**Wheeled lower limb rehabilitation exoskeleton**

**Who needs it and why**
- Rehabilitation clinics and hospital wards treat people who can't yet stand or step alone. One therapist should be able to bring such a person from a wheelchair to standing, then practise sitting, standing and slow steps.
- The product is a wheeled frame that carries the user's weight and two powered leg braces. The user enters from the front.

**Users**
- Up to 90 kg, 1.50 to 1.85 m tall, hip breadth up to 390 mm.
- Settings changed by hand, without tools.

**Performance**
- Hips carried from wheelchair height (hip joint 610 mm above the floor) to full standing in 40 s or less.
- Hip moved from 10° behind upright to 85° forward; knee from straight to 90°.
- One full stride in 8 s or less. Toes must not drag.
- 24 V battery supply, 480 W at most, 3.5 hours of use.

**Size and mass**
- Through a hospital door 1,100 mm clear, whichever way the wheels point.
- Parked length up to 1,300 mm, height up to 1,800 mm.
- Up to 130 kg empty, pushed by one person on level indoor floors.

**Safety**
- User and therapist can each stop all motion.
- Without power, staff can lower the user and free the legs by hand.
- Moving parts leave 25 mm for fingers (ISO 13854), or are guarded.

**Volume and maker**
- 200 a year.
- The maker is a medical equipment firm with a general metal and assembly shop. Its suppliers cover machining, sheet and tube work, casting, moulding, printing, coating, upholstery, sewing and electronics.

**Design reasoning**

**Who carries the weight**

A 90 kg user weighs about 900 N. If the leg drives had to raise that, they would become heavy, and their weight would hang on the legs being trained. So I split the job: a lift carries the body, and the leg drives only move the legs.

An overhead hoist is the obvious lift, but its beam must clear a standing user of 1.85 m, and the brief stops at 1.8 m. I put the lift behind the user instead. A carriage runs on two vertical shafts between rear columns, and the front stays open. The highest point is then the sign, at 1,618 mm.

The carriage, hip arms and braces come to about 55 kg, so the lift pushes about 900 + 550 = 1,450 N. One 3,000 N hoist actuator does that with a factor of two. Two actuators at the columns would have to be kept in step, or the carriage would jam. The single one stands in the middle and pushes near the top of the carriage's mast, which leaves room for its closed length of 725 mm while the hips are low. Its screw locks itself, and its rod only pushes, so it can't drive the feet into the floor.

The user hangs ahead of the actuator. A hard case is 600 N on the forearm pads, 468 mm ahead when drawn fully forward, and 300 N in the slings, 290 mm ahead: 368 N m. Arms and braces, with the thighs level, add about 160. Bushings 294 mm apart take 528 / 0.294 = 1,800 N at each level, or 900 N each. That calls for 25 mm hardened shafts and long ball bushings.

**Moving a leg without a drum at the hip**

With the thigh level and the shank hanging, the user's leg asks 17 + 25 N m at the hip and the brace about 32 more: 74 N m. Holding the shank level asks about 27 N m at the knee.

A motor and reducer on the joint axis is one way. At 100:1 and 70% efficiency, the 140 N m I want in reserve needs 140 / (100 × 0.7) = 2 N m from a disc motor. That is a wide, heavy drum at each joint, and the user must swing the knee's. I choose a push rod on a lever. A slim 40 mm motor of 0.177 N m, with a 12:1 head, turns a 5 mm pitch ball screw through a belt. At 71% efficiency the rod gives 0.177 × 12 × 0.71 × 2π / 0.005 = 1,890 N at 48.6 mm/s.

The hip lever is 74 mm long, and I set its angle so that the arm is longest while the thigh is being raised. It gives 140 N m at best, 99 at 95° and 65 at 15° back, where the leg hangs and needs little. The knee lever of 60 mm gives 69 to 113 N m. All four rods are alike: 260 mm closed, 122 mm of stroke, of which the hip uses 120 and the knee 92. A ball screw runs back under load, so each motor has a brake. Its 0.4 N m is over twice the motor's torque, and a quarter-turn wing releases it.

Friction helps the brake, so it slips only at about 0.4 × 12 × 2π / 0.005 / 0.71 = 8,500 N on the rod. That sizes the pivot. The rod's line lies 20 mm from the root of the 15 mm axle: 170 N m, or 513 MPa, so the axle is 42CrMo4. The screw and the rod's 10 mm pins must be tested at that load. It is too much for the screw's bearing: it counts as at least 0.66 × 8,500 = 5,600 N at rest, and two-row bearings of 10 mm bore are rated under 5,000. A stronger bearing or a weaker brake must be chosen before release. The hub turns on two angular contact bearings back to back. Hip arm, thigh slider and thigh plate are 12 mm 7075-T6, cut from plate and then machined in one set-up, so that pivot seats and rod holes agree.

**Fitting people from 1.50 to 1.85 m**

Thigh and shank are each about a quarter of body height, so I allow 370 to 455 mm and 370 to 460 mm. The shank is a tube in a tube, pinned every 10 mm by a knob. The thigh is two plates clamped by two M8 screws. The clamp is stiff and thin, but it needs a key.

Forearm reach is set in 20 mm steps by a knob, whose M6 stud passes through socket and tube into a welded nut. The cable of the grip's stop button runs loose in that tube, only 1.4 mm above the stud. If the stud nips it, the wires could touch and that button would no longer stop anything, so the tube needs a duct that keeps them apart, which the model lacks; it is then to be tested at all three settings. The shin pad's depth is set in 12 mm steps by two knobs. A plain bolt or screw in either place would need a key. The shin pad's knobs stand 40 mm apart, because at 27 mm their 32 mm heads would collide. At full knee torque the shin pushes the pad with 113 / 0.2 = 565 N, 130 mm inside the bracket's seat. With the pad set forward, the bracket's edge lies only 8 mm behind the studs, and each takes 565 × 130 / 8 / 2 = 4,600 N. So the knobs have steel hubs. But to clamp that hard each needs about 0.2 × 4,600 × 0.008 = 7 N m, more than a hand gives a 32 mm knob. So the bracket's seat must reach further behind the studs; whether the knobs then stay tight through a day's use is to be tested.

For hip width each arm slides on a beam. The hip drive at its current limit (163 N m), a forearm load (104 N m) and the leg's weight (39 N m) would twist a single sliding sleeve, so the arm's tail also rides on a second rail 177.5 mm behind. If all three add, that rail takes 306 / 0.1775 = 1,720 N. Two diagonal struts bring this load to the mast, so the 3 mm decks are loaded in their own planes.

Leg slings carry the user under the sit bones and move with the thighs; a rigid saddle would block them. The ankle has no motor. It swings 15° each way on a bronze bush, and a spring lifts the toes.

**Making 200 a year**

No piece needs a mould or die of its own. The frame is S235 tube, mostly 40 mm square and 32 mm round, sawn or bent, welded and painted. One bend radius of 64 mm serves the whole round-tube frame. Covers are 1.5 mm 5052 sheet, cut and, where needed, folded. Axles, hubs, rod posts and bushes are turned. Crank guards, joint caps, glide liners and fairleads are printed PA12, because their shapes are awkward and their numbers small. Actuator, gear motors, ball screws, bearings, casters, buckles and battery are bought.

**Cables, assembly and service**

Three cables hang in loops between frame and carriage, gripped by glands at both ends. The knee's cables can't pass through a 15 mm axle with a sensor magnet on its end. They run through a fairlead beside the hip and hang in a free loop to the carriage, so no plug is pulled. The loop's length is an estimate, to be proved over the full range of motion and settings.

Frame and carriage are welded apart. The carriage slides in from the front with its shafts, and the shaft supports are screwed down. Each leg is built on the bench and bolted to its sleeve with four M6 screws. Fuses and contactor lie behind a hatch that comes out between the shafts; the driver boards lie under two hoods.

Stop buttons on both grips, the handset and the switch box lie in series with the key switch. Any of them opens the contactor and sets the leg brakes.

**Check against the brief**

- User of 90 kg: to be tested with a proof load; the sums above cover the lift and pivots, not the harness. Transfer from a wheelchair by one therapist: to be tested. Height: the leg settings fit 1.50 to 1.85 m; the harness's fit is to be tested. Hip breadth: met, with 433 mm between the guards at the widest setting.
- Lift: met. Hips travel from 575 to 1,075 mm, and the longest leg stands at 455 + 460 + 83 = 998 mm. The full 500 mm takes 31 s at 16 mm/s, of the 40 allowed.
- Joint range: met, 15° back to 95° forward and 0 to 100°. But the cross member stands 375 mm behind the hip. A long leg that is both back and bent can reach it, so the controller must limit the two joints together.
- Stride: to be tested. Where the levers are longest, the hip turns at only 38°/s and the knee at 46°/s; I expect about 7 s. This is the price of slim drives.
- Toes: to be tested with the spring.
- Power: four leg motors of 150 W and a lift of 200 W could ask for 800 W, so the controller holds the sum to 480. That misses the limit, as the control circuit can add 25.6 × 1.6 = 41 W: the drives' share must come down to 439. The battery stores 25.6 × 20 = 512 Wh, which allows a mean of 146 W over 3.5 hours: to be tested.
- Door: met, 980 mm of 1,100 with the casters swung outward. Length: met, about 1,125 mm of 1,300 with the grips drawn fully forward. Height: met, 1,618 mm of 1,800.
- Mass: met by estimate. The parts add up to about 115 kg, over the 102 kg I specified but within the limit; to be confirmed on the scales. On an uneven floor two diagonal casters can carry nearly all of it: (115 + 90) / 2 = 103 kg each on average. The heaviest user would overload casters rated at 100, so I use casters rated at 125; the worst wheel's share has still to be worked out. Pushing by one person: to be tested.
- Settings without tools: missed. Hip width, shank length, forearm reach and the shin pad's depth use knobs, but thigh length needs a key. Its clamp must get hand knobs and a locking pin before release; knobs alone could let the thigh slip under load. Their place has still to be worked out: toward the user, knobs would stop 8 mm from the widest hips, and on the outside the cover and the sliding shroud lie over the clamp. The model has neither knobs nor pin there.
- Stopping: met by the circuit, once the grips' cables are kept off the studs; each trip is to be tested. Release without power: provided by a ring on the lift's rod and the wings on the motors; the effort is to be tested.
- Finger gaps: missed in at least one place. The thigh cover keeps about 26 mm and the centre beam 51, and a guard covers the hip lever. The lower bushings stop 33 mm above the rubber buffers at the feet of the shafts. For that the pin in the actuator's foot sits 49 mm above the centre beam; at 24 mm the gap would be only 8. The hips still come down to 575, under the 610 asked. But the opening in the bottom deck passes the actuator's gearbox with 7 mm. A rigid guard would only move this trap, so before release the opening must get a pressure-sensitive edge that stops the lift. Its thickness, the lift's run-on after a trip and a circuit that lets the lift back off a trapped finger have to be worked out. The model doesn't have this edge.
- The shin bracket will give by an estimated 5 mm or so at full knee torque. That stays open: I will measure it and ask the buyer how far the pad may shift. If it gives more, the 10 mm bracket must be made thicker.

design.py (build123d, millimetres) builds the pieces and their assembly, and ends with product, the parts list, where each made piece names the folder of its shop programs. Its other words: bodies: what moves as one, the first standing still; joins: how the copies of a body hold; joints: a tree, each at 0 in the pose drawn; stops: copies that meet at the end of a range; loops: pins that close a linkage; couples: gears, screws, belts and cables; springs: their two ends; cables: drawn only; order: each copy with the way it comes from, and how far; show: about six seconds of the product at work; carries: the load of its use; yearly: how many are made in a year; spec: the ratings, loads, sizes and flows of such a product; drives: what moves each axis; tools: tool points with their payload. Part 1 of 5:

FILE: design.py
"""Wheeled lower limb rehabilitation exoskeleton: a tube frame, a lifting carriage and two powered leg braces."""

import math
from collections import defaultdict
from contextlib import contextmanager

from build123d import *


# ---------------------------------------------------------------- frame
# x runs to the user's left, y rearward from the front ends of the base rails, z up from the floor.
SQUARE, SQUARE_WALL, CORNER_R = 40, 2.5, 4
ROUND, ROUND_WALL, BEND_R = 32, 2, 64
NOTCH = 6  # a notched tube ends this far short of the other tube's axis
VENT = 6
TRACK, BASE_LENGTH, BASE_Z = 405, 1030, 150
BASE_TOP = BASE_Z + SQUARE / 2
FRONT_POST_Y, RAIL_Z, REAR_POST_Y = 88, 890, 995
HOOP_Y, HOOP_Z = (170, 610), 1092
INFILL_Y, INFILL_Z = (272, 612), 718
COLUMN_Y, COLUMN_TOP, COLUMN_WALL = 805, 1615, 2
COLUMN_FRONT, COLUMN_REAR = COLUMN_Y - SQUARE / 2, COLUMN_Y + SQUARE / 2
SPAN = 2 * TRACK - SQUARE
CROSS_H, CROSS_WALL, CROSS_TOP = 50, 3, 236
TOP_BEAM_Z = 1385
PUSH_Y, PUSH_Z, PUSH_ARM = 982, 1298, 185
CENTRE_BEAM, CENTRE_BEAM_Y = (50, 25, 3), (672, 980)  # flat, so that the lowered carriage leaves room for fingers
CENTRE_BEAM_TOP = CROSS_TOP + CENTRE_BEAM[1]
CASTER_Y, CASTER_PAD, WHEEL_D, WHEEL_W, TRAIL = (62, 970), (60, 96, 8), 100, 30, 35
WELD_NUT_HOLE = 24
CASTER_H = BASE_Z - SQUARE / 2 - CASTER_PAD[2]
SHEET, SHEET_R = 1.5, 2  # covers and panels
SIGN_W, SIGN_Z, SIGN_Y, SIGN_DEPTH, SIGN_LIP = 884, (1328, 1618), 773, 48, 11
SIGN_SCREW_Z = (1365, 1475, 1585)
SIGN_GAP = SIGN_W / 2 - SHEET - TRACK - SQUARE / 2
SIGN_FACE_SCREW = (227, 1460)
SIGN_LUG = (20, 3)
BATTERY, BATTERY_Y = (170, 130, 125), 898
TRAY_T, TRAY_H, TRAY_PLAY, TRAY_WINDOW, BATTERY_STRAP_X = 2, 60, 3, (40, 100), 55
SWITCH_BOX, SWITCH_BOX_X, SWITCH_BOX_Y, SWITCH_BOX_T = (62, 142, 86), 397, 901, 2
SWITCH_PAD, SWITCH_PAD_Y, SWITCH_PAD_SCREWS, SWITCH_LID_SCREWS = (32, 90, 4), 881, (11, 35), ((-48, 14), (48, 14))
STOP_AT, MAIN_SWITCH_AT, CHARGE_AT = (0, 54), (2, 54), (-40, 54)  # the stop on the rear wall, the others on the inner one
SWITCH_GLANDS, HANDSET_GLAND, GLAND_HOLE = ((-17, -30), (-17, 36)), (-17, -44), {12: 12.2, 16: 16.2}
BRACKET_X, BRACKET_Y, BRACKET_Z, BRACKET_T, GLAND_PITCH, LEAD_FUSE_Z = 130, 821, 445, 3, 32, 315  # the cable bracket
COLUMN_CLIPS_Z, CROSS_CLIP, THIGH_CLIP = (300, 500, 700), (260, 219), (222, 26)
HANDSET, HANDSET_MAGNET, HANDSET_DISPLAY, HANDSET_DISPLAY_Z = (46, 120, 18), (22, 6), (36, 28, 1), 7

# ---------------------------------------------------------------- lift and carriage
SHAFT_D, SHAFT_X, SUPPORT_H, SUPPORT_HOLES = 25, 328, 25, 28
SHAFT_LENGTH = TOP_BEAM_Z - SQUARE / 2 - CROSS_TOP - 2
BUSHING_D, BUSHING_L, BUSHING_FLANGE, BUSHING_HOLES, BUSHING_SINK = 40, 112, (50, 8), 18, (9, 5.1)  # LMK25LUU
LIFT_Y, LIFT_FOOT_Z, LIFT_CLOSED, LIFT_BARREL, LIFT_EYE_W, LIFT_PIN = 700, 310, 725, 650, 20, 12  # the foot's height keeps the lowered bushings over 25 mm from the buffers
GUARD_D, GUARD_WALL, LOAD_PIN_TAB, LOAD_PIN_GLAND = 65, 1.5, (-24, 0), (0, 652)
HIP_HEIGHTS = (575, 1075)
LUG_T, LUG_R, LUG_PLAY = 5, 17, 0.5
BOX_X, BOX_Y, BOX_Z, DECK_T = 317.5, (605, 766.5), (610, 1000), 3
BOX_POST, BOX_POST_WALL, BOX_POST_R = 20, 2, 3
BOX_POST_X = BOX_X - SHEET - BOX_POST / 2
BOX_POST_Y = (BOX_Y[0] + 2 + BOX_POST / 2, BOX_Y[1] - SHEET - BOX_POST / 2)
BOX_H = BOX_Z[1] - BOX_Z[0] - 2 * DECK_T
STRUT_HEAD, STRUT_FOOT, STRUT_GUSSET = (22, 628), 25.5, (42, 60, 5)  # the foot is measured from the middle of the rear post
PANEL_SCREWS, SIDE_SCREWS = (27, 192, 357), (60, 324)  # up from the bottom deck
BLANK_D, BLANK_Y = 50, 705
PANEL_GAP = 3  # clear of the welds at the decks
HATCH, HATCH_Z, HATCH_LAP, HATCH_SCREWS = (560, 238), 135, 18, (271, 80)
LOW_WINDOW, PANE_LAP, PANE_T = ((177, 272), (632, 774)), 10, 3
MAST, MAST_WALL, MAST_TOP = 50, 3, 1355
MAST_Y, MAST_FRONT = BOX_Y[0] - MAST / 2, BOX_Y[0] - MAST
BEAM_Y, BEAM_Z, BEAM_END = 577.5, 980, 288
SLEEVE, SLEEVE_WALL, SLEEVE_R, SLEEVE_X, WIDTH_STOP_X, KNOB_X = 50, 3, 6, (182, 282), 196, 256
GLIDE_PLAY, GLIDE_BOND, GLIDE_SLIT, GLIDE_FLANGE = 0.6, 0.4, 8, 2  # for raw tubes and printed liners; the bond line is a side
SHOE_WALL, RAIL_L, WELD_NUT_M8, WIDTH_STUD = 3, 72, (14, 6.5), 15
HOOD_X, HOOD_FRONT, HOOD_TOP, HOOD_KNEE_Y, HOOD_REAR = (36, 356), 620, BOX_Z[1] + 70 + SHEET, 660, (778, 1034)
HOOD_POSTS = ((151, 640), (298, 640))
BACK_BAR, BACK_BAR_Z, BACK_SCREW_X, BACK_RIB = (290, 40, 4), (1030, 1300), 122, (72, 44, 4)
WRAP_LUG, WRAP_Y, WRAP_Z, WRAP_SCREW_X = (54, 60, 6), 592.5, 830, 58
WRAP_W, WRAP_HANG, WRAP_LENGTH, WRAP_TAIL = 38, 25, 490, 160  # the open straps hang this many degrees outward
HARNESS_KEEPER, HARNESS_SCREW_PITCH = (38, 58, 3), 36
SLING_FOOT, SLING_SLOPE, SLING_SPAN, SLING_Y = (40, 785), 55, 172, (305, 562)  # each leg sling rises from the crotch (x, z) to the crest of the hip
SLING_LUG_T, SLING_LUG_S, SLING_BUCKLE_S, SLING_TAIL_Y, SLING_PAD = 8, 134, 88, 500, (80, 4)  # s is measured up that slope
SACRAL_PAD, SACRAL_PAD_Z = (60, 150, 25), 875

# ---------------------------------------------------------------- legs
# Links are drawn in their own plane: u toward the hip, v forward. Angles there run from u toward v.
KNEE_Y, KNEE_Z = 168, 500
THIGH, SHANK, THIGH_LENGTHS, SHANK_LENGTHS, SHANK_STEP = 445, 420, (370, 455), (370, 460), 10
HIP_ANGLE, HIP_LIMITS = 33, (-15, 95)
KNEE_ANGLE, KNEE_LIMITS = 43, (0, 100)
ANKLE_ANGLE, ANKLE_LIMIT = KNEE_ANGLE - HIP_ANGLE, 15
OVERRUN = 1  # from a limit to its hard stop
HIP_Y = KNEE_Y + THIGH * math.sin(math.radians(HIP_ANGLE))
HIP_Z = KNEE_Z + THIGH * math.cos(math.radians(HIP_ANGLE))
LIFT_RANGE = (HIP_HEIGHTS[0] - HIP_Z, HIP_HEIGHTS[1] - HIP_Z)
LIFT_HEAD_Z = LIFT_FOOT_Z + LIFT_CLOSED - LIFT_RANGE[0]
PLATE, LINK_T, JOINT_SPAN, JOINT_R = 8, 12, 42, 38  # the shank plate is thin, the links above it thick
THIGH_X, HIP_WIDTHS = 214, (380, 480)  # inner face of the thigh plate
WIDTH_RANGE = tuple(w / 2 - THIGH_X for w in HIP_WIDTHS)
HIP_FACE, KNEE_FACE = THIGH_X, THIGH_X + LINK_T  # the faces that the axles stand on
ARM_PLATE_X, SHANK_PLATE_X = HIP_FACE + JOINT_SPAN, KNEE_FACE + JOINT_SPAN
SLIDER_X, SLEEVE_LUG_X = THIGH_X - LINK_T, ARM_PLATE_X + LINK_T
THIGH_FRONT, THIGH_REAR, THIGH_TOP = 38.5, -77, 335
THIGH_CLAMP_U, THIGH_CLAMP_V = 275, 24
SLIDER_FRONT, SLIDER_LENGTH = 42, 195
SLIDER_HEEL = (12 - SLIDER_LENGTH, -14, 12)  # the corner at the foot of the rear edge
FAIRLEAD, FAIRLEAD_EYE, FAIRLEAD_EYE_X, FAIRLEAD_LIP = (26, 54, 6), (16, 18), 31, (3, 2, 0.3)  # the lips' width, height and play
FAIRLEAD_DROP, FAIRLEAD_PITCH = 20, 14  # down the slider's rear edge from the hip axis, and between its screws
COVER_SCREWS_U, COVER_REAR_SCREWS_U, SHROUD_SCREWS_U, EDGE_HOLE = (64, 171, 315), (110, 265), (-78, -155), 8
STRIP, STRIP_HOLES, SLOT_W = (70, 16, 8), 50, 8.2  # tapped clamp strips
ARM_BOLTS = ((18, -102), (18, -178), (62, -102), (62, -178))
ARM_WINDOW = (44, 48, 12, (36, -140))  # behind the sleeve's lug
SHANK_TUBE, SHANK_TUBE_U, SHANK_WALL, SHANK_BOLT_U, SHANK_KNOB_U = (40, 30), (-300, -45), 2, -107, -235
SHANK_COVER_U, SHANK_COVER_SCREWS_U = -140, (-72, -124)
INSERT, INSERT_LENGTH, INSERT_END = (35, 25), 260, 20
INSERT_X = SHANK_PLATE_X - SHANK_TUBE[0] + SHANK_WALL
INDEX_HOLE, INDEX_PIN, INDEX_STUD, INDEX_TURN = 5.8, (5.5, 4), 55, 4 * 360  # the length knob's dog point, as ISO 4028
SHIN_HOLES_U, SHIN_HOLES_V, SHIN_STEP, SHIN_T, SHIN_BAR_U, SHIN_BAR_END = (-268, -228), 40, 12, 10, (-202, -137), 98
SHIN_X, SHIN_SCREWS_U, SHIN_ARM_T = 148, (-182, -157), 10
BAND_T, SHELL_T, THIGH_SHELL_T, LINER_T, CUFF_SPACER_D, BINDING = 2, 3, 5, 8, 16, (8, 0.5)
SHIN_PAD_V, SHIN_SPACER, SHIN_SPACER_BORE, STANDOFF = 45, 25, 7.5, (7.2, 14)  # the pad's face lies where the shin of a leg on the joint axes does
SHIN_FRONT = SHIN_PAD_V + LINER_T + SHELL_T + SHIN_SPACER + SHIN_T
PILE = 0.4  # hook and loop, between the lapped ends of a strap
TUCK = 10  # a folded end closes on its band at this angle
CUFF_GAP, CUFF_V, CUFF_SCREWS_U, BAND_W, BAND_U = LINK_T + 1, (4, 30), (94, 162), 78, (82, 174)
CUFF_X, CUFF_SCREWS = THIGH_X - CUFF_GAP, [(u, v) for u in CUFF_SCREWS_U for v in CUFF_V]
CUFF_WIDTH, CUFF_FRONT, CUFF_REAR, LOOP_X = 152, 94, -76, 62
SHIN_SHELL_U, SHIN_STRAP_U, CALF_STRAP_U, SHIN_WIDTH, SHIN_DEPTH = (-302, -96), (-232, -130), (-300, -240), 132, 128
FOOT_X, FOOT_T, FOOT_BEND, FOOT_DROP, SOLE_T, HEEL_T = 152, 8, 12, 72, 3, 3
FOOT_SHAPE = ((0, -140, 55), (0, 32, 53))
STIRRUP_X, STIRRUP_Y = 220, (-72, 30)
ANKLE_PIN, ANKLE_BUSH, PEG_D, STOP_PEG_R, TOE_PEG_AT, SPRING_X = 15, 19, 8, 45, (-60, -35), 207
ANKLE_PILOT, ANKLE_FLANGE, ANKLE_PCD, ANKLE_FILLET = 20, (46, 4), 34, 1
ANKLE_PLAY = 0.07  # off the journal; it allows for the zinc, and for the bush closing as it is pressed in
ANKLE_CLIP = (12, 23, 1.3)  # DIN 6799: groove, outside and thickness
PEG_HOLE, PEG_GROOVE, PEG_SHANK, PEG_HEAD, TOE_PEG_D = 6.1, 5, 9, 5, 12
SPRING_D, SPRING_WIRE, SPRING_COILS, SPRING_STRETCH = 16, 2.5, 22, 21
FOOT_STRAPS = {"toe": (-120, 45, 98, 52), "instep": (10, 30, 88, 108)}  # place, width, span, height
INSTEP_SLANT = 45  # forward from upright
FOOT_SCREW_X, KEEPER = 22, (64, 20, 1)
ARMREST_X, ARMREST_D, ARMREST_WALL, ARMREST_REAR, GRIP_FOOT_Y, GRIP_TOP = 264, 25, 2.5, 536, 12, (-9, 1158)
ARMREST_RISE = 1.5  # degrees; it keeps the grip over 25 mm from the raised thigh
GRIP_D, GRIP_REAR, ARMREST_BOLT_Y, ARMREST_CABLE_Y, ARMREST_CABLE_D = 33, 195, 485, 544, 9
SOCKET_WALL, SOCKET_L = 3.3, 113
REACH_STUD = 40  # of the knob that sets the forearm support's reach
ARM_TRAY, ARM_TRAY_Y, ARM_TRAY_SCREWS, ARM_TRAY_WAIST = (76, 190, 4), 305, (27, 75), (30, 116)

# ---------------------------------------------------------------- hip and knee pivots
# z runs outward from the face that the axle stands on.
AXLE_D, AXLE_PILOT, AXLE_FLANGE, AXLE_PCD, AXLE_THREAD, AXLE_END = 15, 20, (46, 5), 34, 14, 48
BEARING_D, BEARING_W, BEARING_Z, SPACER_BORE = 35, 11, (1, 29), 15.5  # two 7202, back to back
HUB_D, HUB_FLANGE, HUB_SPIGOT, HUB_PCD, HUB_BORE, STOP_LUG = 42, (66, 7), (40, 4), 53, 30, 16
STOP_PIN, STOP_PIN_HOLE, STOP_PIN_R = 8, 7.97, 27.5
STOP_GAP = math.degrees(math.asin((STOP_LUG + STOP_PIN) / 2 / STOP_PIN_R))
HIP_LUG, KNEE_LUG = 230, 180
HIP_STOPS = (HIP_LUG + HIP_LIMITS[0] - OVERRUN - STOP_GAP, HIP_LUG + HIP_LIMITS[1] + OVERRUN + STOP_GAP)
KNEE_STOPS = (KNEE_LUG + KNEE_LIMITS[0] - STOP_GAP, KNEE_LUG + KNEE_LIMITS[1] + OVERRUN + STOP_GAP)
CAP_D, CAP_H, CAP_WALL, CAP_SCREW_R = 72, 15, 2.5, 27
CAP_SCREW_Z = 10  # where the heads bear
CAP_JAWS, CAP_MOUTH, CAP_SQUEEZE = (6, 10), 7, 0.5  # the grip on the sensor's cable: length and width, lead-in, and its bite on the jacket
SENSOR_D, SENSOR_Z, SENSOR_SCREW_R, MAGNET, MAGNET_GAP = 38, 5, 14.5, (6, 2.5), 2.5  # the gap is to the board; the chip takes 1.1 of it
CARRIER_D, CARRIER_SPIGOT = 10, (6, 3)
CRANK_R, CRANK_NOSE, CRANK_HEEL, CRANK_FENCE, CRANK_WALL = 62, 19, 36, 75, 2.5  # radii of the guard over the hip's crank, and its wall
CRANK_Z, CRANK_SEAT, CRANK_SCREW_R, CRANK_SCREW_ANGLES = (-11.5, 11, 48.5), 5, 32, (15, 100)  # from the slider's inner face: inner cheek, rim, outer cheek

# ---------------------------------------------------------------- push rods
# z runs from the rear eye along the rod; the motor lies toward +y.
HIP_LEVER, HIP_ANCHOR = (74, 49), (45, -314)  # length and angle; the arm is longest where the leg is raised
KNEE_LEVER, KNEE_ANCHOR = (60, 270 - sum(KNEE_LIMITS) / 2), (307, -50)
ROD_CLOSED, ROD_STROKE, LEAD, GEARING = 260, 122, 5, 12
MOTOR_RPM, MOTOR_TORQUE, MOTOR_AMPS, HIP_TRIP_AMPS = 7000, 0.177, 6, 7  # N m, continuous
ROD_EFFICIENCY = 0.81 * 0.97 * 0.9  # gearbox, belt, screw
ROD_SPEED = MOTOR_RPM / 60 / GEARING * LEAD
ROD_FORCE = MOTOR_TORQUE * GEARING * ROD_EFFICIENCY * 2000 * math.pi / LEAD
EYE_D, EYE_W, EYE_HEAD, EYE_NECK, EYE_SHANK, EYE_BUSH = 10, 14, 24, 17.5, 28, (12, 12)
POST_D, POST_SPIGOT, POST_TIP, POST_TAP, THICK_WASHER = 22, (12, 7), 31.5, 6.5, 4
POST_SHOULDER = (JOINT_SPAN - EYE_W) / 2
POST_FLATS, GUIDE_FLATS, PUSH_FLATS = 19, (27, 16, 26), (17, 8)  # spanner sizes, and places from the end
CASE_W, CASE_SCREW, CASE_FLOOR, CASE_TOP, MOTOR_FACE, BOSS_D, BOSS_TOP = 40, 16, 28, 50, 58, 36, 76
MOTOR_Y, MOTOR_D, MOTOR_L, MOTOR_PILOT, MOTOR_PCD = 39, 40, 160, 20, 30
RELEASE_WING, RELEASE_TURN = (32, 6, 22), 90  # span, thickness and height; it turns within the motor's own diameter
MOTOR_TRAVEL, MOTOR_SINK = 0.5, (6.2, 3.2)  # the motor slides each way to tension the belt
PULLEY_D, PULLEY_Z, BELT_W, BELT_T = 22.2, (36, 48), 9, 1.3  # 24 teeth, 3 mm pitch
PULLEY_HUB, PULLEY_KEY, KEY_SEAT = (18, 29.5), (3, 10), 1.8  # DIN 6885
THRUST, THRUST_Z, THRUST_LIP = (10, 26, 12), 52, 21
SCREW_D, SCREW_Z, NUT_D, NUT_L, NUT_NOSE, NUT_HOME = 12, (30, 222), 22, 26, (16, 8), 66
GUIDE_D, GUIDE_BORE, GUIDE_THREAD, GUIDE_END, GUIDE_BUSH = 30, 23, 28, 228, (24, 12, 6)
PUSH_D, PUSH_BORE, GUIDE_VENT = 20, (13, 132), (2, 86)
PUSH_L = ROD_CLOSED - EYE_NECK - NUT_HOME - NUT_L

# ---------------------------------------------------------------- pads, harness, boards
BOARD_T, FOAM_T, CLOTH_T, PAD_R, WEB_T, T_NUT_D = 12, {"back": 25, "arm": 25}, 1, 12, 3, 7.5
BACK_PAD, BACK_PAD_Z = (390, 416, 30), 1164
BACK_Y = MAST_FRONT - BACK_BAR[2] - WEB_T  # rear face of the back board
ARM_PAD, ARM_PAD_Y = (92, 288, 40), 272
CHEST_Z, CHEST_FRONT, CHEST_HALF, CHEST_R = (955, 1062), 283, 150, 90
BELT_STRAP_W, BELT_STRAP_Z, BELT_BUCKLE_BAR = 50, 990, 36
SHOULDER_W, SHOULDER_PAD_W, SHOULDER_PAD_T, SHOULDER_SEAM = 38, 70, 4, 4
SHOULDER_Z, SHOULDER_FRONT = 1302, 291
SHOULDER_TAIL_Z, CAM_BASE, CAM_BED, CAM_BITE = 1080, 2.5, 6.5, 0.6
PCB_T, PCB_LIFT, PCB_Y, PCB_HOLE_IN, PCB_AIR_RIM = 1.6, 8, 670, 4, 10
DRIVER_PCB, CONTROLLER_PCB = (56, 84), (100, 84)
DRIVER_X, CONTROLLER_X = {"left hip": 252, "left knee": 186, "lift": 80, "right knee": -186, "right hip": -252}, -94
DRIVER_PLUGS = {"supply": (-13, 42), "motor": (6, 42), "control": (0, -33)}
MINI_FIT_PITCH, MINI_FIT_MOUTH, MINI_FIT_PEG = 4.2, 13.9, (3, 6.6)  # Molex 5569: pitch, first row and peg behind the mouth
CONTROLLER_PLUGS = {
    "left hip": (44, -18), "left knee": (44, 11.5), "lift": (24, -36), "right knee": (-44, 11.5), "right hip": (-44, -18),
    "right hip sensor": (-37, 36), "right knee sensor": (-27.5, 36), "right grip": (-19.4, 36), "left grip": (-12.3, 36),
    "contactor": (-5.2, 36), "load pin": (3, 36), "switch box": (16, 36), "left knee sensor": (29, 36), "left hip sensor": (38, 36),
}
SENSOR_PLUG = (16, 0)
CONTACTOR_AT, CONTACTOR_POLES, FUSE_BLOCK_AT, FUSE_PITCH = (228, 662), (13, 78), (-195, 661), 14
GROMMET, GROMMET_Y, GROMMET_X = (26, 26), 742, (*DRIVER_X.values(), CONTROLLER_X - 33, CONTROLLER_X + 26)
LOOPS = {"lift": -GLAND_PITCH, "power": 0, "control": GLAND_PITCH}
LOOP_GLANDS = {name: (BRACKET_X + 60 + x, 735) for name, x in LOOPS.items()}
BATTERY_SOCKETS, MOTOR_PLUG = {"load": (20, 30), "charge": (-20, 30)}, (25.5, 126)
COVER_CLIP, PANEL_CLIP, PANEL_CLIP_SLANT, CLIP_BED = (296, 250), (206, 818), 15, 6  # they hold the hip loop's ends, at (u, x) and (x, z)
HIP_LOOP_CREST, HIP_LOOP_DROP, HIP_LOOP_R = 6, 150, 30  # its corners, above the fairlead's eye and below the panel's clip, and its bends
KNEE_LOOP_V, KNEE_LOOP_U, KNEE_LOOP_X, KNEE_LOOP_R = 66, 50, 238, 22  # the sensor cable's bow: its crest on the shank, its end on the thigh, its inner side and its bends
MOTOR_CABLE, LIFT_CABLE, POWER_CABLE, SUPPLY_CABLE, CONTROL_CABLE, LEAD_CABLE, SENSOR_CABLE = 7, 8, 10, 6, 5, 4, 3.2

BASE = (Align.CENTER, Align.CENTER, Align.MIN)
CLEAR = {3: 3.4, 4: 4.5, 5: 5.5, 6: 6.6, 8: 9, 12: 13}
CLINCH, RIVET_NUT = {4: (5.4, 7.9)}, {4: (6, 9), 6: (9, 12)}  # hole and body; hole and length as set
PITCH = {3: 0.5, 4: 0.7, 5: 0.8, 6: 1, 8: 1.25, 10: 1.5, 12: 1.75}


# ================================================================ sketching tools
def polar(r, angle):
    return (r * math.cos(math.radians(angle)), r * math.sin(math.radians(angle)))


def circle_of(pcd, count, first):
    return [polar(pcd / 2, first + 360 * k / count) for k in range(count)]


def four(x, y, at=(0, 0)):
    return [(at[0] + a * x, at[1] + b * y) for a in (1, -1) for b in (1, -1)]


def edges_through(corners, closed=False):
    """Lines through corners (x, y), with an arc at each corner that names a radius (x, y, r)."""
    points, runs = [Vector(*c[:2]) for c in corners], []
    for k, (corner, here) in enumerate(zip(corners, points)):
        if len(corner) < 3:
            runs.append([here])
            continue
        back, on = (points[k - 1] - here).normalized(), (points[(k + 1) % len(points)] - here).normalized()
        half = math.radians(back.get_angle(on)) / 2
        cut = corner[2] / math.tan(half)
        runs.append([here + back * cut, here + (back + on).normalized() * corner[2] * (1 / math.sin(half) - 1), here + on * cut])
    edges = []
    for run, after in zip(runs, runs[1:] + [runs[0] if closed else None]):
        if len(run) == 3:
            edges.append(Edge.make_three_point_arc(*run))
        if after and (after[0] - run[-1]).length > 1e-6:
            edges.append(Edge.make_line(run[-1], after[0]))
    return edges


def upward(edges):
    face = Face(Wire(edges))
    return face if face.normal_at().Z > 0 else -face


def outline(corners):
    return upward(edges_through(corners, closed=True))


def wrap(circles, grow=0):
    """The outline that runs anticlockwise round circles (x, y, r); a negative r makes a hollow."""
    discs, tangents, edges = [(Vector(x, y), r + grow) for x, y, r in circles], [], []
    for (a, ra), (b, rb) in zip(discs, discs[1:] + discs[:1]):
        tangents.append(math.degrees(math.atan2((b - a).Y, (b - a).X) - math.acos((ra - rb) / (b - a).length)))
    for k, (centre, r) in enumerate(discs):
        start, end, (after, r_after) = tangents[k - 1], tangents[k], discs[(k + 1) % len(discs)]
        sweep = (end - start) % 360 if r > 0 else -((start - end) % 360)
        edges.append(Edge.make_three_point_arc(*(centre + Vector(*polar(r, start + sweep * f)) for f in (0, 0.5, 1))))
        edges.append(Edge.make_line(centre + Vector(*polar(r, end)), after + Vector(*polar(r_after, end))))
    return upward(edges)


def beside(corners, by):
    """The same line of corners, moved to its left."""
    points, moved = [Vector(*c[:2]) for c in corners], []
    lefts = [Vector(0, 0, 1).cross(b - a).normalized() for a, b in zip(points, points[1:])]
    for corner, here, before, after in zip(corners, points, lefts[:1] + lefts, lefts + lefts[-1:]):
        there = here + (before + after) * (by / (1 + before.dot(after)))
        moved.append((there.X, there.Y, *(r - by * math.copysign(1, before.cross(after).Z) for r in corner[2:])))
    return moved


def section(corners, thickness):
    """The edge view of bent sheet or webbing, which lies to the left of the line through the corners."""
    return outline([*corners, *beside(corners, thickness)[::-1]])


def slab(face, start, end, plane=Plane.XY, mode=Mode.ADD):
    extrude(plane.offset(start) * face, amount=end - start, dir=plane.z_dir, mode=mode)


def boss(d, start, end, spots=((0, 0),), plane=Plane.XY, mode=Mode.ADD):
    with Locations(*[plane.location * Pos(*spot, start) for spot in spots]):
        Cylinder(d / 2, end - start, align=BASE, mode=mode)


def holes(d, start, end, spots=((0, 0),), plane=Plane.XY):
    boss(d, start, end, spots, plane, Mode.SUBTRACT)


def rounded(w, h, r, at=(0, 0)):
    return outline([(at[0] + a * w / 2, at[1] + b * h / 2, r) for a, b in ((1, 1), (-1, 1), (-1, -1), (1, -1))])


def slot(a, b, width):
    return wrap([(*a, width / 2), (*b, width / 2)])


def turned(profile, plane=Plane.XZ, mode=Mode.ADD):
    """Revolves a profile of (diameter, z) corners about the plane's upright axis."""
    revolve(plane * outline([(c[0] / 2, *c[1:]) for c in profile]), Axis(plane.origin, plane.y_dir), mode=mode)


def countersinks(d, spots, z, depth, way=1, plane=Plane.XY):
    """Holes for ISO 10642 screws whose heads lie in the face at z; way is the side that the face looks to."""
    for spot in spots:
        turned([(0, z), (2.24 * d, z), (CLEAR[d], z - way * (2.24 * d - CLEAR[d]) / 2), (CLEAR[d], z - way * depth), (0, z - way * depth)],
               Plane(plane.from_local_coords(spot), x_dir=plane.x_dir, z_dir=-plane.y_dir), Mode.SUBTRACT)


def flats(across, start, end):
    """For a spanner; they face +y and -y."""
    for way in (1, -1):
        slab(rounded(4 * across, across, 1, (0, way * across)), start, end, mode=Mode.SUBTRACT)


def square_tube(w, h, wall, length, r=CORNER_R):
    slab(rounded(w, h, r), 0, length)
    slab(rounded(w - 2 * wall, h - 2 * wall, r - wall), 0, length, mode=Mode.SUBTRACT)


def bent_tube(corners, d, wall):
    """A tube along corners (y, z) in the plane x = 0."""
    path = Plane.YZ * Wire(edges_through(corners))
    start = Plane(path @ 0, x_dir=(1, 0, 0), z_dir=path % 0)
    sweep(start * Face(Wire.make_circle(d / 2), [Wire.make_circle(d / 2 - wall)]), path)


FRONT = Plane((0, 0, 0), x_dir=(1, 0, 0), z_dir=(0, -1, 0))  # sketch (x, z), toward -y
SIDE = Plane.YZ  # sketch (y, z), toward +x


# ================================================================ frame
SIDE_RAIL = [(FRONT_POST_Y, BASE_TOP), (FRONT_POST_Y, RAIL_Z, BEND_R), (COLUMN_FRONT, RAIL_Z)]
HOOP = [(HOOP_Y[0], RAIL_Z + NOTCH), (HOOP_Y[0], HOOP_Z, BEND_R), (HOOP_Y[1], HOOP_Z, BEND_R), (HOOP_Y[1], RAIL_Z + NOTCH)]
FRONT_INFILL = [(INFILL_Y[0], BASE_TOP), (INFILL_Y[0], INFILL_Z, BEND_R), (FRONT_POST_Y + NOTCH, INFILL_Z)]
REAR_INFILL = [(INFILL_Y[1], BASE_TOP), (INFILL_Y[1], INFILL_Z, BEND_R), (COLUMN_FRONT, INFILL_Z)]
REAR_POST = [(REAR_POST_Y, BASE_TOP), (REAR_POST_Y, RAIL_Z, BEND_R), (COLUMN_REAR, RAIL_Z)]


def make_base_rail():
    """z runs rearward; -y is its top."""
    with BuildPart() as rail:
        square_tube(SQUARE, SQUARE, SQUARE_WALL, BASE_LENGTH)
        holes(VENT, 0, SQUARE, [(0, y) for y in (FRONT_POST_Y, *INFILL_Y, COLUMN_Y, REAR_POST_Y)], FRONT)
        holes(WELD_NUT_HOLE, -SQUARE, 0, [(0, y) for y in CASTER_Y], FRONT)
    return rail.part


def make_side_rail():
    with BuildPart() as tube:
        bent_tube(SIDE_RAIL, ROUND, ROUND_WALL)
    return tube.part


def make_hoop():
    with BuildPart() as tube:
        bent_tube(HOOP, ROUND, ROUND_WALL)
        holes(ROUND, -COLUMN_FRONT, 0, [(0, RAIL_Z)], FRONT)
        holes(VENT / 2, RAIL_Z + 20, HOOP_Z, [(0, sum(HOOP_Y) / 2)])
    return tube.part


def make_front_infill():
    with BuildPart() as tube:
        bent_tube(FRONT_INFILL, ROUND, ROUND_WALL)
        holes(ROUND, INFILL_Z - ROUND, INFILL_Z + ROUND, [(0, FRONT_POST_Y)])
    return tube.part


def make_rear_infill():
    with BuildPart() as tube:
        bent_tube(REAR_INFILL, ROUND, ROUND_WALL)
    return tube.part


def make_rear_post():
    with BuildPart() as tube:
        bent_tube(REAR_POST, ROUND, ROUND_WALL)
    return tube.part


def make_column():
    """+x is its outer face."""
    with BuildPart() as column:
        square_tube(SQUARE, SQUARE, COLUMN_WALL, COLUMN_TOP - BASE_TOP)
        holes(RIVET_NUT[4][0], 0, SQUARE, [(0, z - BASE_TOP) for z in SIGN_SCREW_Z], SIDE)
        holes(VENT, -SQUARE, 0, [(0, z - BASE_TOP) for z in (CROSS_TOP - CROSS_H / 2, TOP_BEAM_Z)], SIDE)
    return column.part


SUPPORT_SCREWS_X = [side * SHAFT_X + way * SUPPORT_HOLES for side in (1, -1) for way in (1, -1)]


def make_cross_member():
    with BuildPart() as tube:
        square_tube(SQUARE, CROSS_H, CROSS_WALL, SPAN)
        holes(RIVET_NUT[6][0], 0, CROSS_H, [(0, SPAN / 2 + x) for x in SUPPORT_SCREWS_X], FRONT)
    return tube.part


def make_top_beam():
    with BuildPart() as tube:
        square_tube(SQUARE, SQUARE, COLUMN_WALL, SPAN)
        holes(RIVET_NUT[6][0], -SQUARE, 0, [(0, SPAN / 2 + x) for x in SUPPORT_SCREWS_X], FRONT)
    return tube.part


def make_centre_beam():
    with BuildPart() as tube:
        square_tube(*CENTRE_BEAM, CENTRE_BEAM_Y[1] - CENTRE_BEAM_Y[0])
    return tube.part


def make_push_arm():
    with BuildPart() as tube:
        square_tube(SQUARE, SQUARE, SQUARE_WALL, PUSH_ARM)
        holes(VENT, 0, SQUARE, [(0, PUSH_Y - COLUMN_REAR)], SIDE)
    return tube.part


def make_push_bar():
    with BuildPart() as tube:
        boss(ROUND, 0, SPAN)
        holes(ROUND - 2 * ROUND_WALL, 0, SPAN)
    return tube.part


def make_caster_pad():
    with BuildPart() as pad:
        slab(rounded(*CASTER_PAD[:2], 6), 0, CASTER_PAD[2])
        holes(CLEAR[12], 0, CASTER_PAD[2])  # M12 caster stem
    return pad.part


def make_foot_lug():
    with BuildPart() as lug:
        drop = LIFT_FOOT_Z - CENTRE_BEAM_TOP
        slab(outline([(-22, -drop), (22, -drop), (LUG_R, LUG_R, 14), (-LUG_R, LUG_R, 14)]), 0, LUG_T)
        holes(LIFT_PIN + 0.3, 0, LUG_T)
    return lug.part


def make_sign():
    """A shallow tray that hangs over the column tops; its face is y = 0."""
    half, height, bend = SIGN_W / 2, SIGN_Z[1] - SIGN_Z[0], SHEET_R + SHEET
    with BuildPart() as sign:
        slab(section([(-half, SIGN_DEPTH), (-half, 0, bend), (half, 0, bend), (half, SIGN_DEPTH)], SHEET), bend, height - bend)
        slab(section([(SIGN_DEPTH, height), (0, height, bend), (0, 0, bend), (SIGN_LIP, 0)], SHEET), bend - half, half - bend, SIDE)
        holes(CLEAR[4] + 1, -half, half, [(COLUMN_Y - SIGN_Y, z - SIGN_Z[0]) for z in SIGN_SCREW_Z], SIDE)
        holes(CLEAR[4] + 1, -SHEET, 0, [(side * SIGN_FACE_SCREW[0], SIGN_FACE_SCREW[1] - SIGN_Z[0]) for side in (1, -1)], FRONT)
    return sign.part


def make_sign_lug():
    """It stands on the top beam, and steadies the sign's face."""
    half, foot = SIGN_LUG[0] / 2, TOP_BEAM_Z + SQUARE / 2 - SIGN_FACE_SCREW[1]
    with BuildPart() as lug:
        slab(outline([(-half, foot), (half, foot), (half, half, 6), (-half, half, 6)]), 0, SIGN_LUG[1])
        holes(4, 0, SIGN_LUG[1])
    return lug.part


def spacer(d, bore, length):
    with BuildPart() as sleeve:
        turned([(bore, 0), (d - 0.8, 0), (d, 0.4), (d, length - 0.4), (d - 0.8, length), (bore, length)])
    return sleeve.part


def make_sign_spacer():
    return spacer(12, CLEAR[4], SIGN_GAP)


def make_battery_tray():
    x, y, bend = BATTERY[0] / 2 + TRAY_PLAY + TRAY_T, BATTERY[1] / 2 + TRAY_PLAY + TRAY_T, SHEET_R + TRAY_T
    with BuildPart() as tray:
        slab(section([(-x, TRAY_H), (-x, 0, bend), (x, 0, bend), (x, TRAY_H)], TRAY_T), bend - y, y - bend, FRONT)
        slab(section([(-y, TRAY_H), (-y, 0, bend), (y, 0, bend), (y, TRAY_H)], TRAY_T), bend - x, x - bend, SIDE)
        for side in (1, -1):
            slab(rounded(*TRAY_WINDOW, 8, (side * BATTERY_STRAP_X, 0)), 0, TRAY_T, mode=Mode.SUBTRACT)
    return tray.part


def make_battery_strap():
    """Hook-and-loop webbing round battery and tray."""
    y, top = BATTERY[1] / 2 + TRAY_PLAY + TRAY_T + BAND_T, TRAY_T + BATTERY[2] + BAND_T
    over = top + BAND_T + PILE
    with BuildPart() as strap:
        slab(section([(45, over), (-32, over, 20), (-50, top, 20), (-y, top, 9), (-y, -BAND_T, 6), (y, -BAND_T, 6), (y, top, 9), (-28, top)], BAND_T), -12.5, 12.5, SIDE)
    return strap.part


def make_cable_bracket():
    """Its glands hold the fixed ends of the hanging loops; x across, y up from the cross member."""
    top, half = BRACKET_Z - CROSS_TOP, GLAND_PITCH + 20
    side = [(15, 0), (15, top - 18, 8), (half, top - 18, 8), (half, top + 18, 8)]
    with BuildPart() as bracket:
        slab(outline(side + [(-c[0], *c[1:]) for c in side[::-1]]), 0, BRACKET_T)
        holes(GLAND_HOLE[16], 0, BRACKET_T, [(x, top) for x in LOOPS.values()])
        holes(CLEAR[4], 0, BRACKET_T, [(0, LEAD_FUSE_Z - CROSS_TOP)])
    return bracket.part


SWITCH_BOX_SCREWS = four(*SWITCH_PAD_SCREWS, (TRACK - SWITCH_BOX_X, SWITCH_PAD_Y - SWITCH_BOX_Y))


def make_switch_pad():
    with BuildPart() as pad:
        slab(rounded(*SWITCH_PAD[:2], 4), 0, SWITCH_PAD[2])
        holes(4, 0, SWITCH_PAD[2], four(*SWITCH_PAD_SCREWS))
    return pad.part


def make_switch_box():
    """Floor, inner wall, both ends and a low outer lip."""
    (w, length, h), t, bend = SWITCH_BOX, SWITCH_BOX_T, SHEET_R + SWITCH_BOX_T
    x, y, top = w / 2 - SHEET, length / 2, h - SHEET - SHEET_R
    with BuildPart() as box:
        slab(section([(-x, top), (-x, 0, bend), (x, 0, bend), (x, 24)], t), bend - y, y - bend, FRONT)
        slab(section([(-y, top), (-y, 0, bend), (y, 0, bend), (y, top)], t), bend - x, x - bend, SIDE)
        holes(CLEAR[4], 0, t, SWITCH_BOX_SCREWS)
        holes(GLAND_HOLE[12], 0, t, SWITCH_GLANDS)
        holes(CLINCH[4][0], 0, w, SWITCH_LID_SCREWS, SIDE)
        holes(22.3, -w, 0, [MAIN_SWITCH_AT, CHARGE_AT], SIDE)  # 22 mm panel devices, IEC 60947-5-1
        holes(22.3, -y, 0, [STOP_AT], FRONT)
    return box.part


def make_switch_lid():
    w, length, h = SWITCH_BOX
    with BuildPart() as lid:
        slab(section([(w / 2, 0), (w / 2, h, SHEET_R + SHEET), (SHEET - w / 2, h)], SHEET), -length / 2, length / 2, FRONT)
        holes(CLEAR[4], 0, w, SWITCH_LID_SCREWS, SIDE)
        holes(GLAND_HOLE[12], h - SHEET, h, [HANDSET_GLAND])
    return lid.part


# ================================================================ lift and carriage
def make_guide_shaft():
    with BuildPart() as shaft:
        boss(SHAFT_D, 0, SHAFT_LENGTH)
    return shaft.part


def make_lift_pin():
    grip = LIFT_EYE_W + 2 * LUG_PLAY + 2 * LUG_T + 0.5
    d = LIFT_PIN - 0.05
    with BuildPart() as pin:
        turned([(0, -4), (17, -4), (18, -3.5), (18, 0), (d, 0), (d, grip), (10, grip), (10, grip + 1.25), (d, grip + 1.25), (d, grip + 3.5), (d - 1, grip + 4), (0, grip + 4)])
    return pin.part


def make_buffer():
    with BuildPart() as ring:
        boss(42, 0, 10)
        holes(SHAFT_D - 0.8, 0, 10)
    return ring.part


def make_mast():
    with BuildPart() as tube:
        square_tube(MAST, MAST, MAST_WALL, MAST_TOP - BOX_Z[0])
    return tube.part


def make_head_lug():
    reach = LIFT_Y - BOX_Y[0]
    with BuildPart() as lug:
        slab(outline([(-reach, -70), (LUG_R, -LUG_R, 14), (LUG_R, LUG_R, 14), (-reach, LUG_R)]), 0, LUG_T)
        holes(LIFT_PIN + 0.3, 0, LUG_T)
        holes(4, 0, LUG_T, [LOAD_PIN_TAB])
    return lug.part


def make_lift_guard():
    """It stands on the top deck; the actuator's barrel never rises out of it."""
    length = round(LIFT_HEAD_Z - (LIFT_CLOSED - LIFT_BARREL) - BOX_Z[1])
    with BuildPart() as tube:
        boss(GUARD_D, 0, length)
        holes(GUARD_D - 2 * GUARD_WALL, 0, length)
    return tube.part


BUSHING_SCREWS = [spot for side in (1, -1) for spot in four(BUSHING_HOLES, BUSHING_HOLES, (side * SHAFT_X, COLUMN_Y))]
PCBS = [*((x, DRIVER_PCB) for x in DRIVER_X.values()), (CONTROLLER_X, CONTROLLER_PCB)]
PCB_SCREWS = [spot for x, (w, length) in PCBS for spot in four(w / 2 - PCB_HOLE_IN, length / 2 - PCB_HOLE_IN, (x, PCB_Y))]
HOOD_SCREWS = [(side * x, y) for side in (1, -1) for x, y in HOOD_POSTS]
CONTACTOR_SCREWS = [(CONTACTOR_AT[0] + way * 34, CONTACTOR_AT[1]) for way in (1, -1)]
FUSE_BLOCK_SCREWS = [(FUSE_BLOCK_AT[0] + way * 54, FUSE_BLOCK_AT[1]) for way in (1, -1)]


EAR = BUSHING_FLANGE[0] / 2 + 4


def deck(side, rear):
    """A plate with an ear for a bushing at each rear corner; side runs from the front edge to the ear."""
    half = [*side, (SHAFT_X + EAR, COLUMN_Y + EAR, 8), (SHAFT_X - EAR - 6, COLUMN_Y + EAR, 8), (SHAFT_X - 80, rear, 10)]
    slab(outline(half + [(-x, y, r) for x, y, r in half[::-1]]), 0, DECK_T)
    holes(BUSHING_D + 0.4, 0, DECK_T, [(SHAFT_X, COLUMN_Y), (-SHAFT_X, COLUMN_Y)])
    holes(CLEAR[5], 0, DECK_T, BUSHING_SCREWS)
    holes(VENT + 1, 0, DECK_T, [(side * BOX_POST_X, y) for side in (1, -1) for y in BOX_POST_Y])


def make_bottom_deck():
    with BuildPart() as plate:
        deck([(BOX_X, BOX_Y[0], 3), (BOX_X, BOX_Y[1] - 22, 10), (SHAFT_X + EAR, COLUMN_Y - EAR, 10)], BOX_Y[1])
        slab(rounded(240, 90, 20, (0, LIFT_Y)), 0, DECK_T, mode=Mode.SUBTRACT)
        holes(CLEAR[4], 0, DECK_T, CONTACTOR_SCREWS + FUSE_BLOCK_SCREWS)
        holes(GLAND_HOLE[16], 0, DECK_T, LOOP_GLANDS.values())
    return plate.part


def make_top_deck():
    """It closes the hoods from below; each board takes its air from the box."""
    with BuildPart() as plate:
        deck([(BOX_X, BOX_Y[0], 3), (BOX_X, HOOD_FRONT - 1, 3), (SHAFT_X + EAR, HOOD_FRONT - 1, 3)], HOOD_REAR[0] + 1)
        holes(GUARD_D - 5, 0, DECK_T, [(0, LIFT_Y)])
        holes(GLAND_HOLE[12], 0, DECK_T, [LOAD_PIN_GLAND])
        holes(3, 0, DECK_T, PCB_SCREWS + HOOD_SCREWS)
        for x, (w, length) in PCBS:
            slab(rounded(w - 2 * PCB_AIR_RIM, length - 2 * PCB_AIR_RIM, 8, (x, PCB_Y)), 0, DECK_T, mode=Mode.SUBTRACT)
        for x in GROMMET_X:
            slab(slot((x - GROMMET[0] / 2, GROMMET_Y), (x + GROMMET[0] / 2, GROMMET_Y), GROMMET[1]), 0, DECK_T, mode=Mode.SUBTRACT)
    return plate.part


def make_box_post():
    """Rivet nuts sit in two faces; turned end for end it serves the other corners."""
    with BuildPart() as post:
        square_tube(BOX_POST, BOX_POST, BOX_POST_WALL, BOX_H, BOX_POST_R)
        holes(RIVET_NUT[4][0], 0, BOX_POST, [(0, z) for z in PANEL_SCREWS], FRONT)
        holes(RIVET_NUT[4][0], 0, BOX_POST, [(0, z) for z in SIDE_SCREWS], SIDE)
    return post.part


def make_width_rail():
    """It stands inward from a rear post, and takes the hip arm's moment off the pelvis beam."""
    with BuildPart() as tube:
        square_tube(BOX_POST, BOX_POST, BOX_POST_WALL, RAIL_L, BOX_POST_R)
    return tube.part


STRUT_PLAN = (Vector(BOX_POST_X, BOX_POST_Y[1]) - Vector(*STRUT_HEAD)).normalized()
STRUT_RUN = math.dist((BOX_POST_X, BOX_POST_Y[1]), STRUT_HEAD) - STRUT_FOOT
STRUT_L, STRUT_MITRE = math.hypot(STRUT_RUN, BOX_H), math.degrees(math.atan2(STRUT_RUN, BOX_H))

def make_box_strut():
    """It runs from the foot of a rear post to the top of the mast's bay, and carries the width rail's load; both ends lie flat on the decks."""
    bore, rise = BOX_POST - 2 * BOX_POST_WALL, BOX_POST * math.tan(math.radians(STRUT_MITRE))
    with BuildPart() as tube:
        slab(rounded(BOX_POST, BOX_POST, BOX_POST_R), -rise, STRUT_L + rise)
        slab(rounded(bore, bore, BOX_POST_R - BOX_POST_WALL), -rise, STRUT_L + rise, mode=Mode.SUBTRACT)
        slab(outline([(-BOX_POST, rise), (BOX_POST, -rise), (BOX_POST, STRUT_L - rise), (-BOX_POST, STRUT_L + rise)]), -BOX_POST, BOX_POST, FRONT, Mode.INTERSECT)
        holes(VENT / 2, 0, BOX_POST, [(0, STRUT_L / 2)], FRONT)
    return tube.part


def make_strut_gusset():
    """It stands on the top deck over a strut's head, and ties it to the mast; x runs rearward, y up."""
    length, height, t = STRUT_GUSSET
    with BuildPart() as gusset:
        slab(outline([(0, 5), (5, 0), (length, 0), (length, 8), (8, height), (0, height)]), -t / 2, t / 2)
    return gusset.part


BOX_FLOOR = BOX_Z[0] + DECK_T
ROD_WINDOW = ((160, BOX_POST_X - BOX_POST / 2), (HIP_Z - 34, HIP_Z + 78))

TRIM_L, TRIM_X = 112, 222


def make_front_panel():
    """x as in the product, y up from the bottom deck."""
    (x0, x1), (z0, z1) = ROD_WINDOW
    step_x, step_z = ARM_PLATE_X + WIDTH_RANGE[1] + 2, HIP_Z + 4
    with BuildPart() as panel:
        slab(rounded(2 * BOX_X, BOX_H - 2 * PANEL_GAP, 2, (0, BOX_H / 2)), 0, SHEET)
        holes(CLEAR[4] + 1, 0, SHEET, [(side * BOX_POST_X, z) for side in (1, -1) for z in PANEL_SCREWS])
        for side in (1, -1):
            rod = [(x0, z0), (step_x, z0), (step_x, step_z), (x1, step_z), (x1, z1), (x0, z1)]
            low = [(LOW_WINDOW[0][a], LOW_WINDOW[1][b]) for a, b in ((0, 0), (1, 0), (1, 1), (0, 1))]
            for window in (rod, low):
                slab(outline([(side * x, z - BOX_FLOOR, 3) for x, z in window]), 0, SHEET, mode=Mode.SUBTRACT)
    return panel.part


def make_window_pane():
    """Smoked sheet behind a low window, which keeps hands and liquids from contactor and fuses."""
    with BuildPart() as pane:
        slab(rounded(*(high - low + 2 * PANE_LAP for low, high in LOW_WINDOW), 5), 0, PANE_T)
    return pane.part


def make_side_panel():
    """x runs rearward, y up. Through its plugged hole a key reaches the rear post of the hip rod."""
    half = (BOX_POST_Y[1] - BOX_POST_Y[0]) / 2
    with BuildPart() as panel:
        slab(rounded(2 * half + BOX_POST, BOX_H - 2 * PANEL_GAP, 2), 0, SHEET)
        holes(CLEAR[4] + 1, 0, SHEET, four(half, BOX_H / 2 - SIDE_SCREWS[0]))
        holes(BLANK_D, 0, SHEET, [(BLANK_Y - sum(BOX_POST_Y) / 2, HIP_Z + HIP_ANCHOR[0] - sum(BOX_Z) / 2)])
    return panel.part


def make_rear_panel():
    with BuildPart() as panel:
        slab(rounded(2 * BOX_X, BOX_H - 2 * PANEL_GAP, 2, (0, BOX_H / 2)), 0, SHEET)
        holes(CLEAR[4] + 1, 0, SHEET, [(side * BOX_POST_X, z) for side in (1, -1) for z in PANEL_SCREWS])
        for x, z in [(side * 200, BOX_H - 50 - 14 * k) for side in (1, -1) for k in range(5)]:
            slab(slot((x - 45, z), (x + 45, z), 5), 0, SHEET, mode=Mode.SUBTRACT)
        slab(rounded(*(side - 2 * HATCH_LAP for side in HATCH), 10, (0, HATCH_Z)), 0, SHEET, mode=Mode.SUBTRACT)
        holes(CLINCH[4][0], 0, SHEET, four(*HATCH_SCREWS, (0, HATCH_Z)))
    return panel.part


def make_service_hatch():
    """It comes out between the guide shafts, and bares contactor and fuses."""
    with BuildPart() as hatch:
        slab(rounded(*HATCH, 6), 0, SHEET)
        holes(CLEAR[4] + 1, 0, SHEET, four(*HATCH_SCREWS))
    return hatch.part


def hood(side):
    """Front wall, flat top, slope and rear wall, with a cheek at each end; z = 0 is the top deck."""
    top, (rear_y, rear_z), bend = HOOD_TOP - BOX_Z[1], HOOD_REAR, SHEET_R + SHEET
    rear_z -= BOX_Z[1]
    (inner, outer), front, below = HOOD_X, HOOD_FRONT + bend, top - bend - 1
    cheek = [(front, 1), (rear_y - bend, 1, 2), (rear_y - bend, rear_z - bend, 2), (HOOD_KNEE_Y - 2, below), (front, below)]
    with BuildPart() as cover:
        slab(section([(rear_y, 1), (rear_y, rear_z, bend), (HOOD_KNEE_Y, top, bend), (HOOD_FRONT, top, bend), (HOOD_FRONT, 1)], SHEET), inner + bend, outer - bend, SIDE)
        slab(section([(outer, top - 10), (outer, top, bend), (inner, top, bend), (inner, top - 10)], SHEET), 2 - HOOD_KNEE_Y, -front, FRONT)
        for x in (inner, outer - SHEET):
            slab(outline(cheek), x, x + SHEET, SIDE)
        holes(CLEAR[3] + 0.6, top - SHEET, top, HOOD_POSTS)
        if side < 0:
            mirror(about=Plane.YZ, mode=Mode.REPLACE)
    return cover.part


def make_left_hood():
    return hood(1)


def make_right_hood():
    return hood(-1)


def make_pelvis_beam():
    """z runs outward from the mast; the slot in its top (-y) ends the width setting both ways."""
    with BuildPart() as tube:
        square_tube(SQUARE, SQUARE, SQUARE_WALL, BEAM_END - MAST / 2)
        slab(slot(*[(0, WIDTH_STOP_X - MAST / 2 + end) for end in WIDTH_RANGE], SLOT_W), 0, SQUARE, FRONT, Mode.SUBTRACT)
    return tube.part


def make_back_bar():
    with BuildPart() as bar:
        slab(rounded(*BACK_BAR[:2], 8), 0, BACK_BAR[2])
        holes(CLEAR[6] + 1, 0, BACK_BAR[2], [(BACK_SCREW_X, 0), (-BACK_SCREW_X, 0)])
    return bar.part


def make_back_rib():
    """It stiffens a back bar against the harness's pull; x runs outward from the mast, y rearward from the bar."""
    length, depth, t = BACK_RIB
    with BuildPart() as rib:
        slab(outline([(0, 6), (6, 0), (length, 0), (length, 8), (0, depth)]), -t / 2, t / 2)
    return rib.part


KEEPER_HOLES = [(0, way * HARNESS_SCREW_PITCH / 2) for way in (1, -1)]
WRAP_SCREWS = [(WRAP_SCREW_X + x, WRAP_Z + z) for _, s in KEEPER_HOLES for x, z in [polar(s, 90 + WRAP_HANG)]]
SLING_SCREWS = [(SLING_FOOT[0] + x, SLING_FOOT[1] + z) for _, s in KEEPER_HOLES for x, z in [polar(SLING_LUG_S + s, SLING_SLOPE)]]


def make_wrap_lug():
    """x runs outward from the middle of the mast."""
    (w, h, t), root = WRAP_LUG, MAST / 2
    with BuildPart() as lug:
        slab(outline([(root, -h / 2), (root + w, -h / 2, 10), (root + w, h / 2, 24), (root, h / 2)]), -t / 2, t / 2)
        holes(6, -t / 2, t / 2, [(x, z - WRAP_Z) for x, z in WRAP_SCREWS])
    return lug.part


def make_sling_lug():
    """It hangs under a pelvis beam; x runs outward from the middle of the mast, y up from the beam's underside."""
    t, spots = SLING_LUG_T, [(x, z - BEAM_Z + SQUARE / 2) for x, z in SLING_SCREWS]
    (outer, high), (inner, low) = spots
    with BuildPart() as lug:
        slab(outline([(inner - 16, 0), (inner - 16, low - 30, 12), (outer + 18, high - 10, 20), (outer + 18, 0)]), -t / 2, t / 2)
        holes(6, -t / 2, t / 2, spots)
    return lug.part


# ================================================================ upholstery and harness
def pad_shape(size):
    w, length, r = size
    return [(a * (w / 2 - r), b * (length / 2 - r), r) for a, b in ((1, 1), (-1, 1), (-1, -1), (1, -1))]


PADS = {  # outline, and the places of its T-nuts
    "back": (pad_shape(BACK_PAD), [(side * BACK_SCREW_X, z - BACK_PAD_Z) for side in (1, -1) for z in BACK_BAR_Z]),
    "arm": (pad_shape(ARM_PAD), four(*ARM_TRAY_SCREWS, (0, ARM_TRAY_Y - ARM_PAD_Y))),
}


def pad_board(kind):
    with BuildPart() as board:
        slab(wrap(PADS[kind][0], -CLOTH_T), 0, BOARD_T)
        holes(T_NUT_D, 0, BOARD_T, PADS[kind][1])
    return board.part


def cushion(kind, grow, start):
    with BuildPart() as pad:
        slab(wrap(PADS[kind][0], grow - CLOTH_T), start, BOARD_T + FOAM_T[kind] + grow)
        fillet(pad.edges().group_by(Axis.Z)[-1], PAD_R + grow)
    return pad.part


def pad_foam(kind):
    return cushion(kind, 0, BOARD_T)


def pad_cover(kind):
    outer, inner = cushion(kind, CLOTH_T, 0), cushion(kind, 0, 0)
    with BuildPart() as cover:
        add(outer)
        add(inner, mode=Mode.SUBTRACT)
    return cover.part


def make_back_board():
    return pad_board("back")


def make_back_foam():
    return pad_foam("back")


def make_back_cover():
    return pad_cover("back")


def make_arm_board():
    return pad_board("arm")


def make_arm_foam():
    return pad_foam("arm")


def make_arm_cover():
    return pad_cover("arm")


def make_sacral_pad():
    """Closed-cell foam on the mast; the leg slings draw the pelvis against it, 120 mm behind the hip axis."""
    with BuildPart() as pad:
        slab(rounded(*SACRAL_PAD[:2], 20), 0, SACRAL_PAD[2])
        fillet(pad.edges().group_by(Axis.Z)[-1], PAD_R)
    return pad.part


def make_chest_belt():
    """It passes behind the back board, where the lower screws clamp it; its ends lap by 260 mm of hook and loop."""
    x, rear, under = BACK_PAD[0] / 2 + 2 * WEB_T, BACK_Y + WEB_T, WEB_T + PILE
    half = [(CHEST_HALF, CHEST_FRONT, CHEST_R), (CHEST_HALF, BACK_Y - 108, 40), (x, BACK_Y - 43, 20), (x, rear, 2 * WEB_T)]
    tongue = [(-52, CHEST_FRONT, 20), (-30, CHEST_FRONT + under, 20), (CHEST_HALF - under, CHEST_FRONT + under, CHEST_R - under), (CHEST_HALF - under, BACK_Y - 130)]
    with BuildPart() as belt:
        slab(section([(-26, CHEST_FRONT), *half, *((-c[0], *c[1:]) for c in half[::-1]), *tongue], WEB_T), *CHEST_Z)
        holes(CLEAR[6], -rear, -BACK_Y, [(side * BACK_SCREW_X, BACK_BAR_Z[0]) for side in (1, -1)], FRONT)
    return belt.part


def make_belt_strap():
    """Sewn to the side of the chest belt; it folds round a bar of the buckle, and its tail lets the belt out."""
    fold = 2 * BAND_T
    turn, side, front = BELT_BUCKLE_BAR - fold, CHEST_HALF + 2 * fold, CHEST_FRONT - 2 * fold
    line = [(CHEST_HALF, BACK_Y - 124), (CHEST_HALF, CHEST_FRONT, CHEST_R), (turn, CHEST_FRONT, fold), (turn, front, fold), (side, front, CHEST_R + 2 * fold), (side, BACK_Y - 150)]
    with BuildPart() as strap:
        slab(section(line, BAND_T), -BELT_STRAP_W / 2, BELT_STRAP_W / 2)
    return strap.part


BACK_TOP = BACK_PAD_Z + BACK_PAD[1] / 2 + WEB_T
SHOULDER_REAR = MAST_FRONT + CAM_BED + WEB_T
SHOULDER_LINE = [(SHOULDER_REAR, SHOULDER_TAIL_Z), (SHOULDER_REAR, BACK_TOP, 5 + WEB_T), (BACK_Y - 40, BACK_TOP, 20), (470, SHOULDER_Z, 30),
                 (372, SHOULDER_Z, 75), (SHOULDER_FRONT, 1130, 150), (SHOULDER_FRONT, CHEST_Z[1] - 35)]
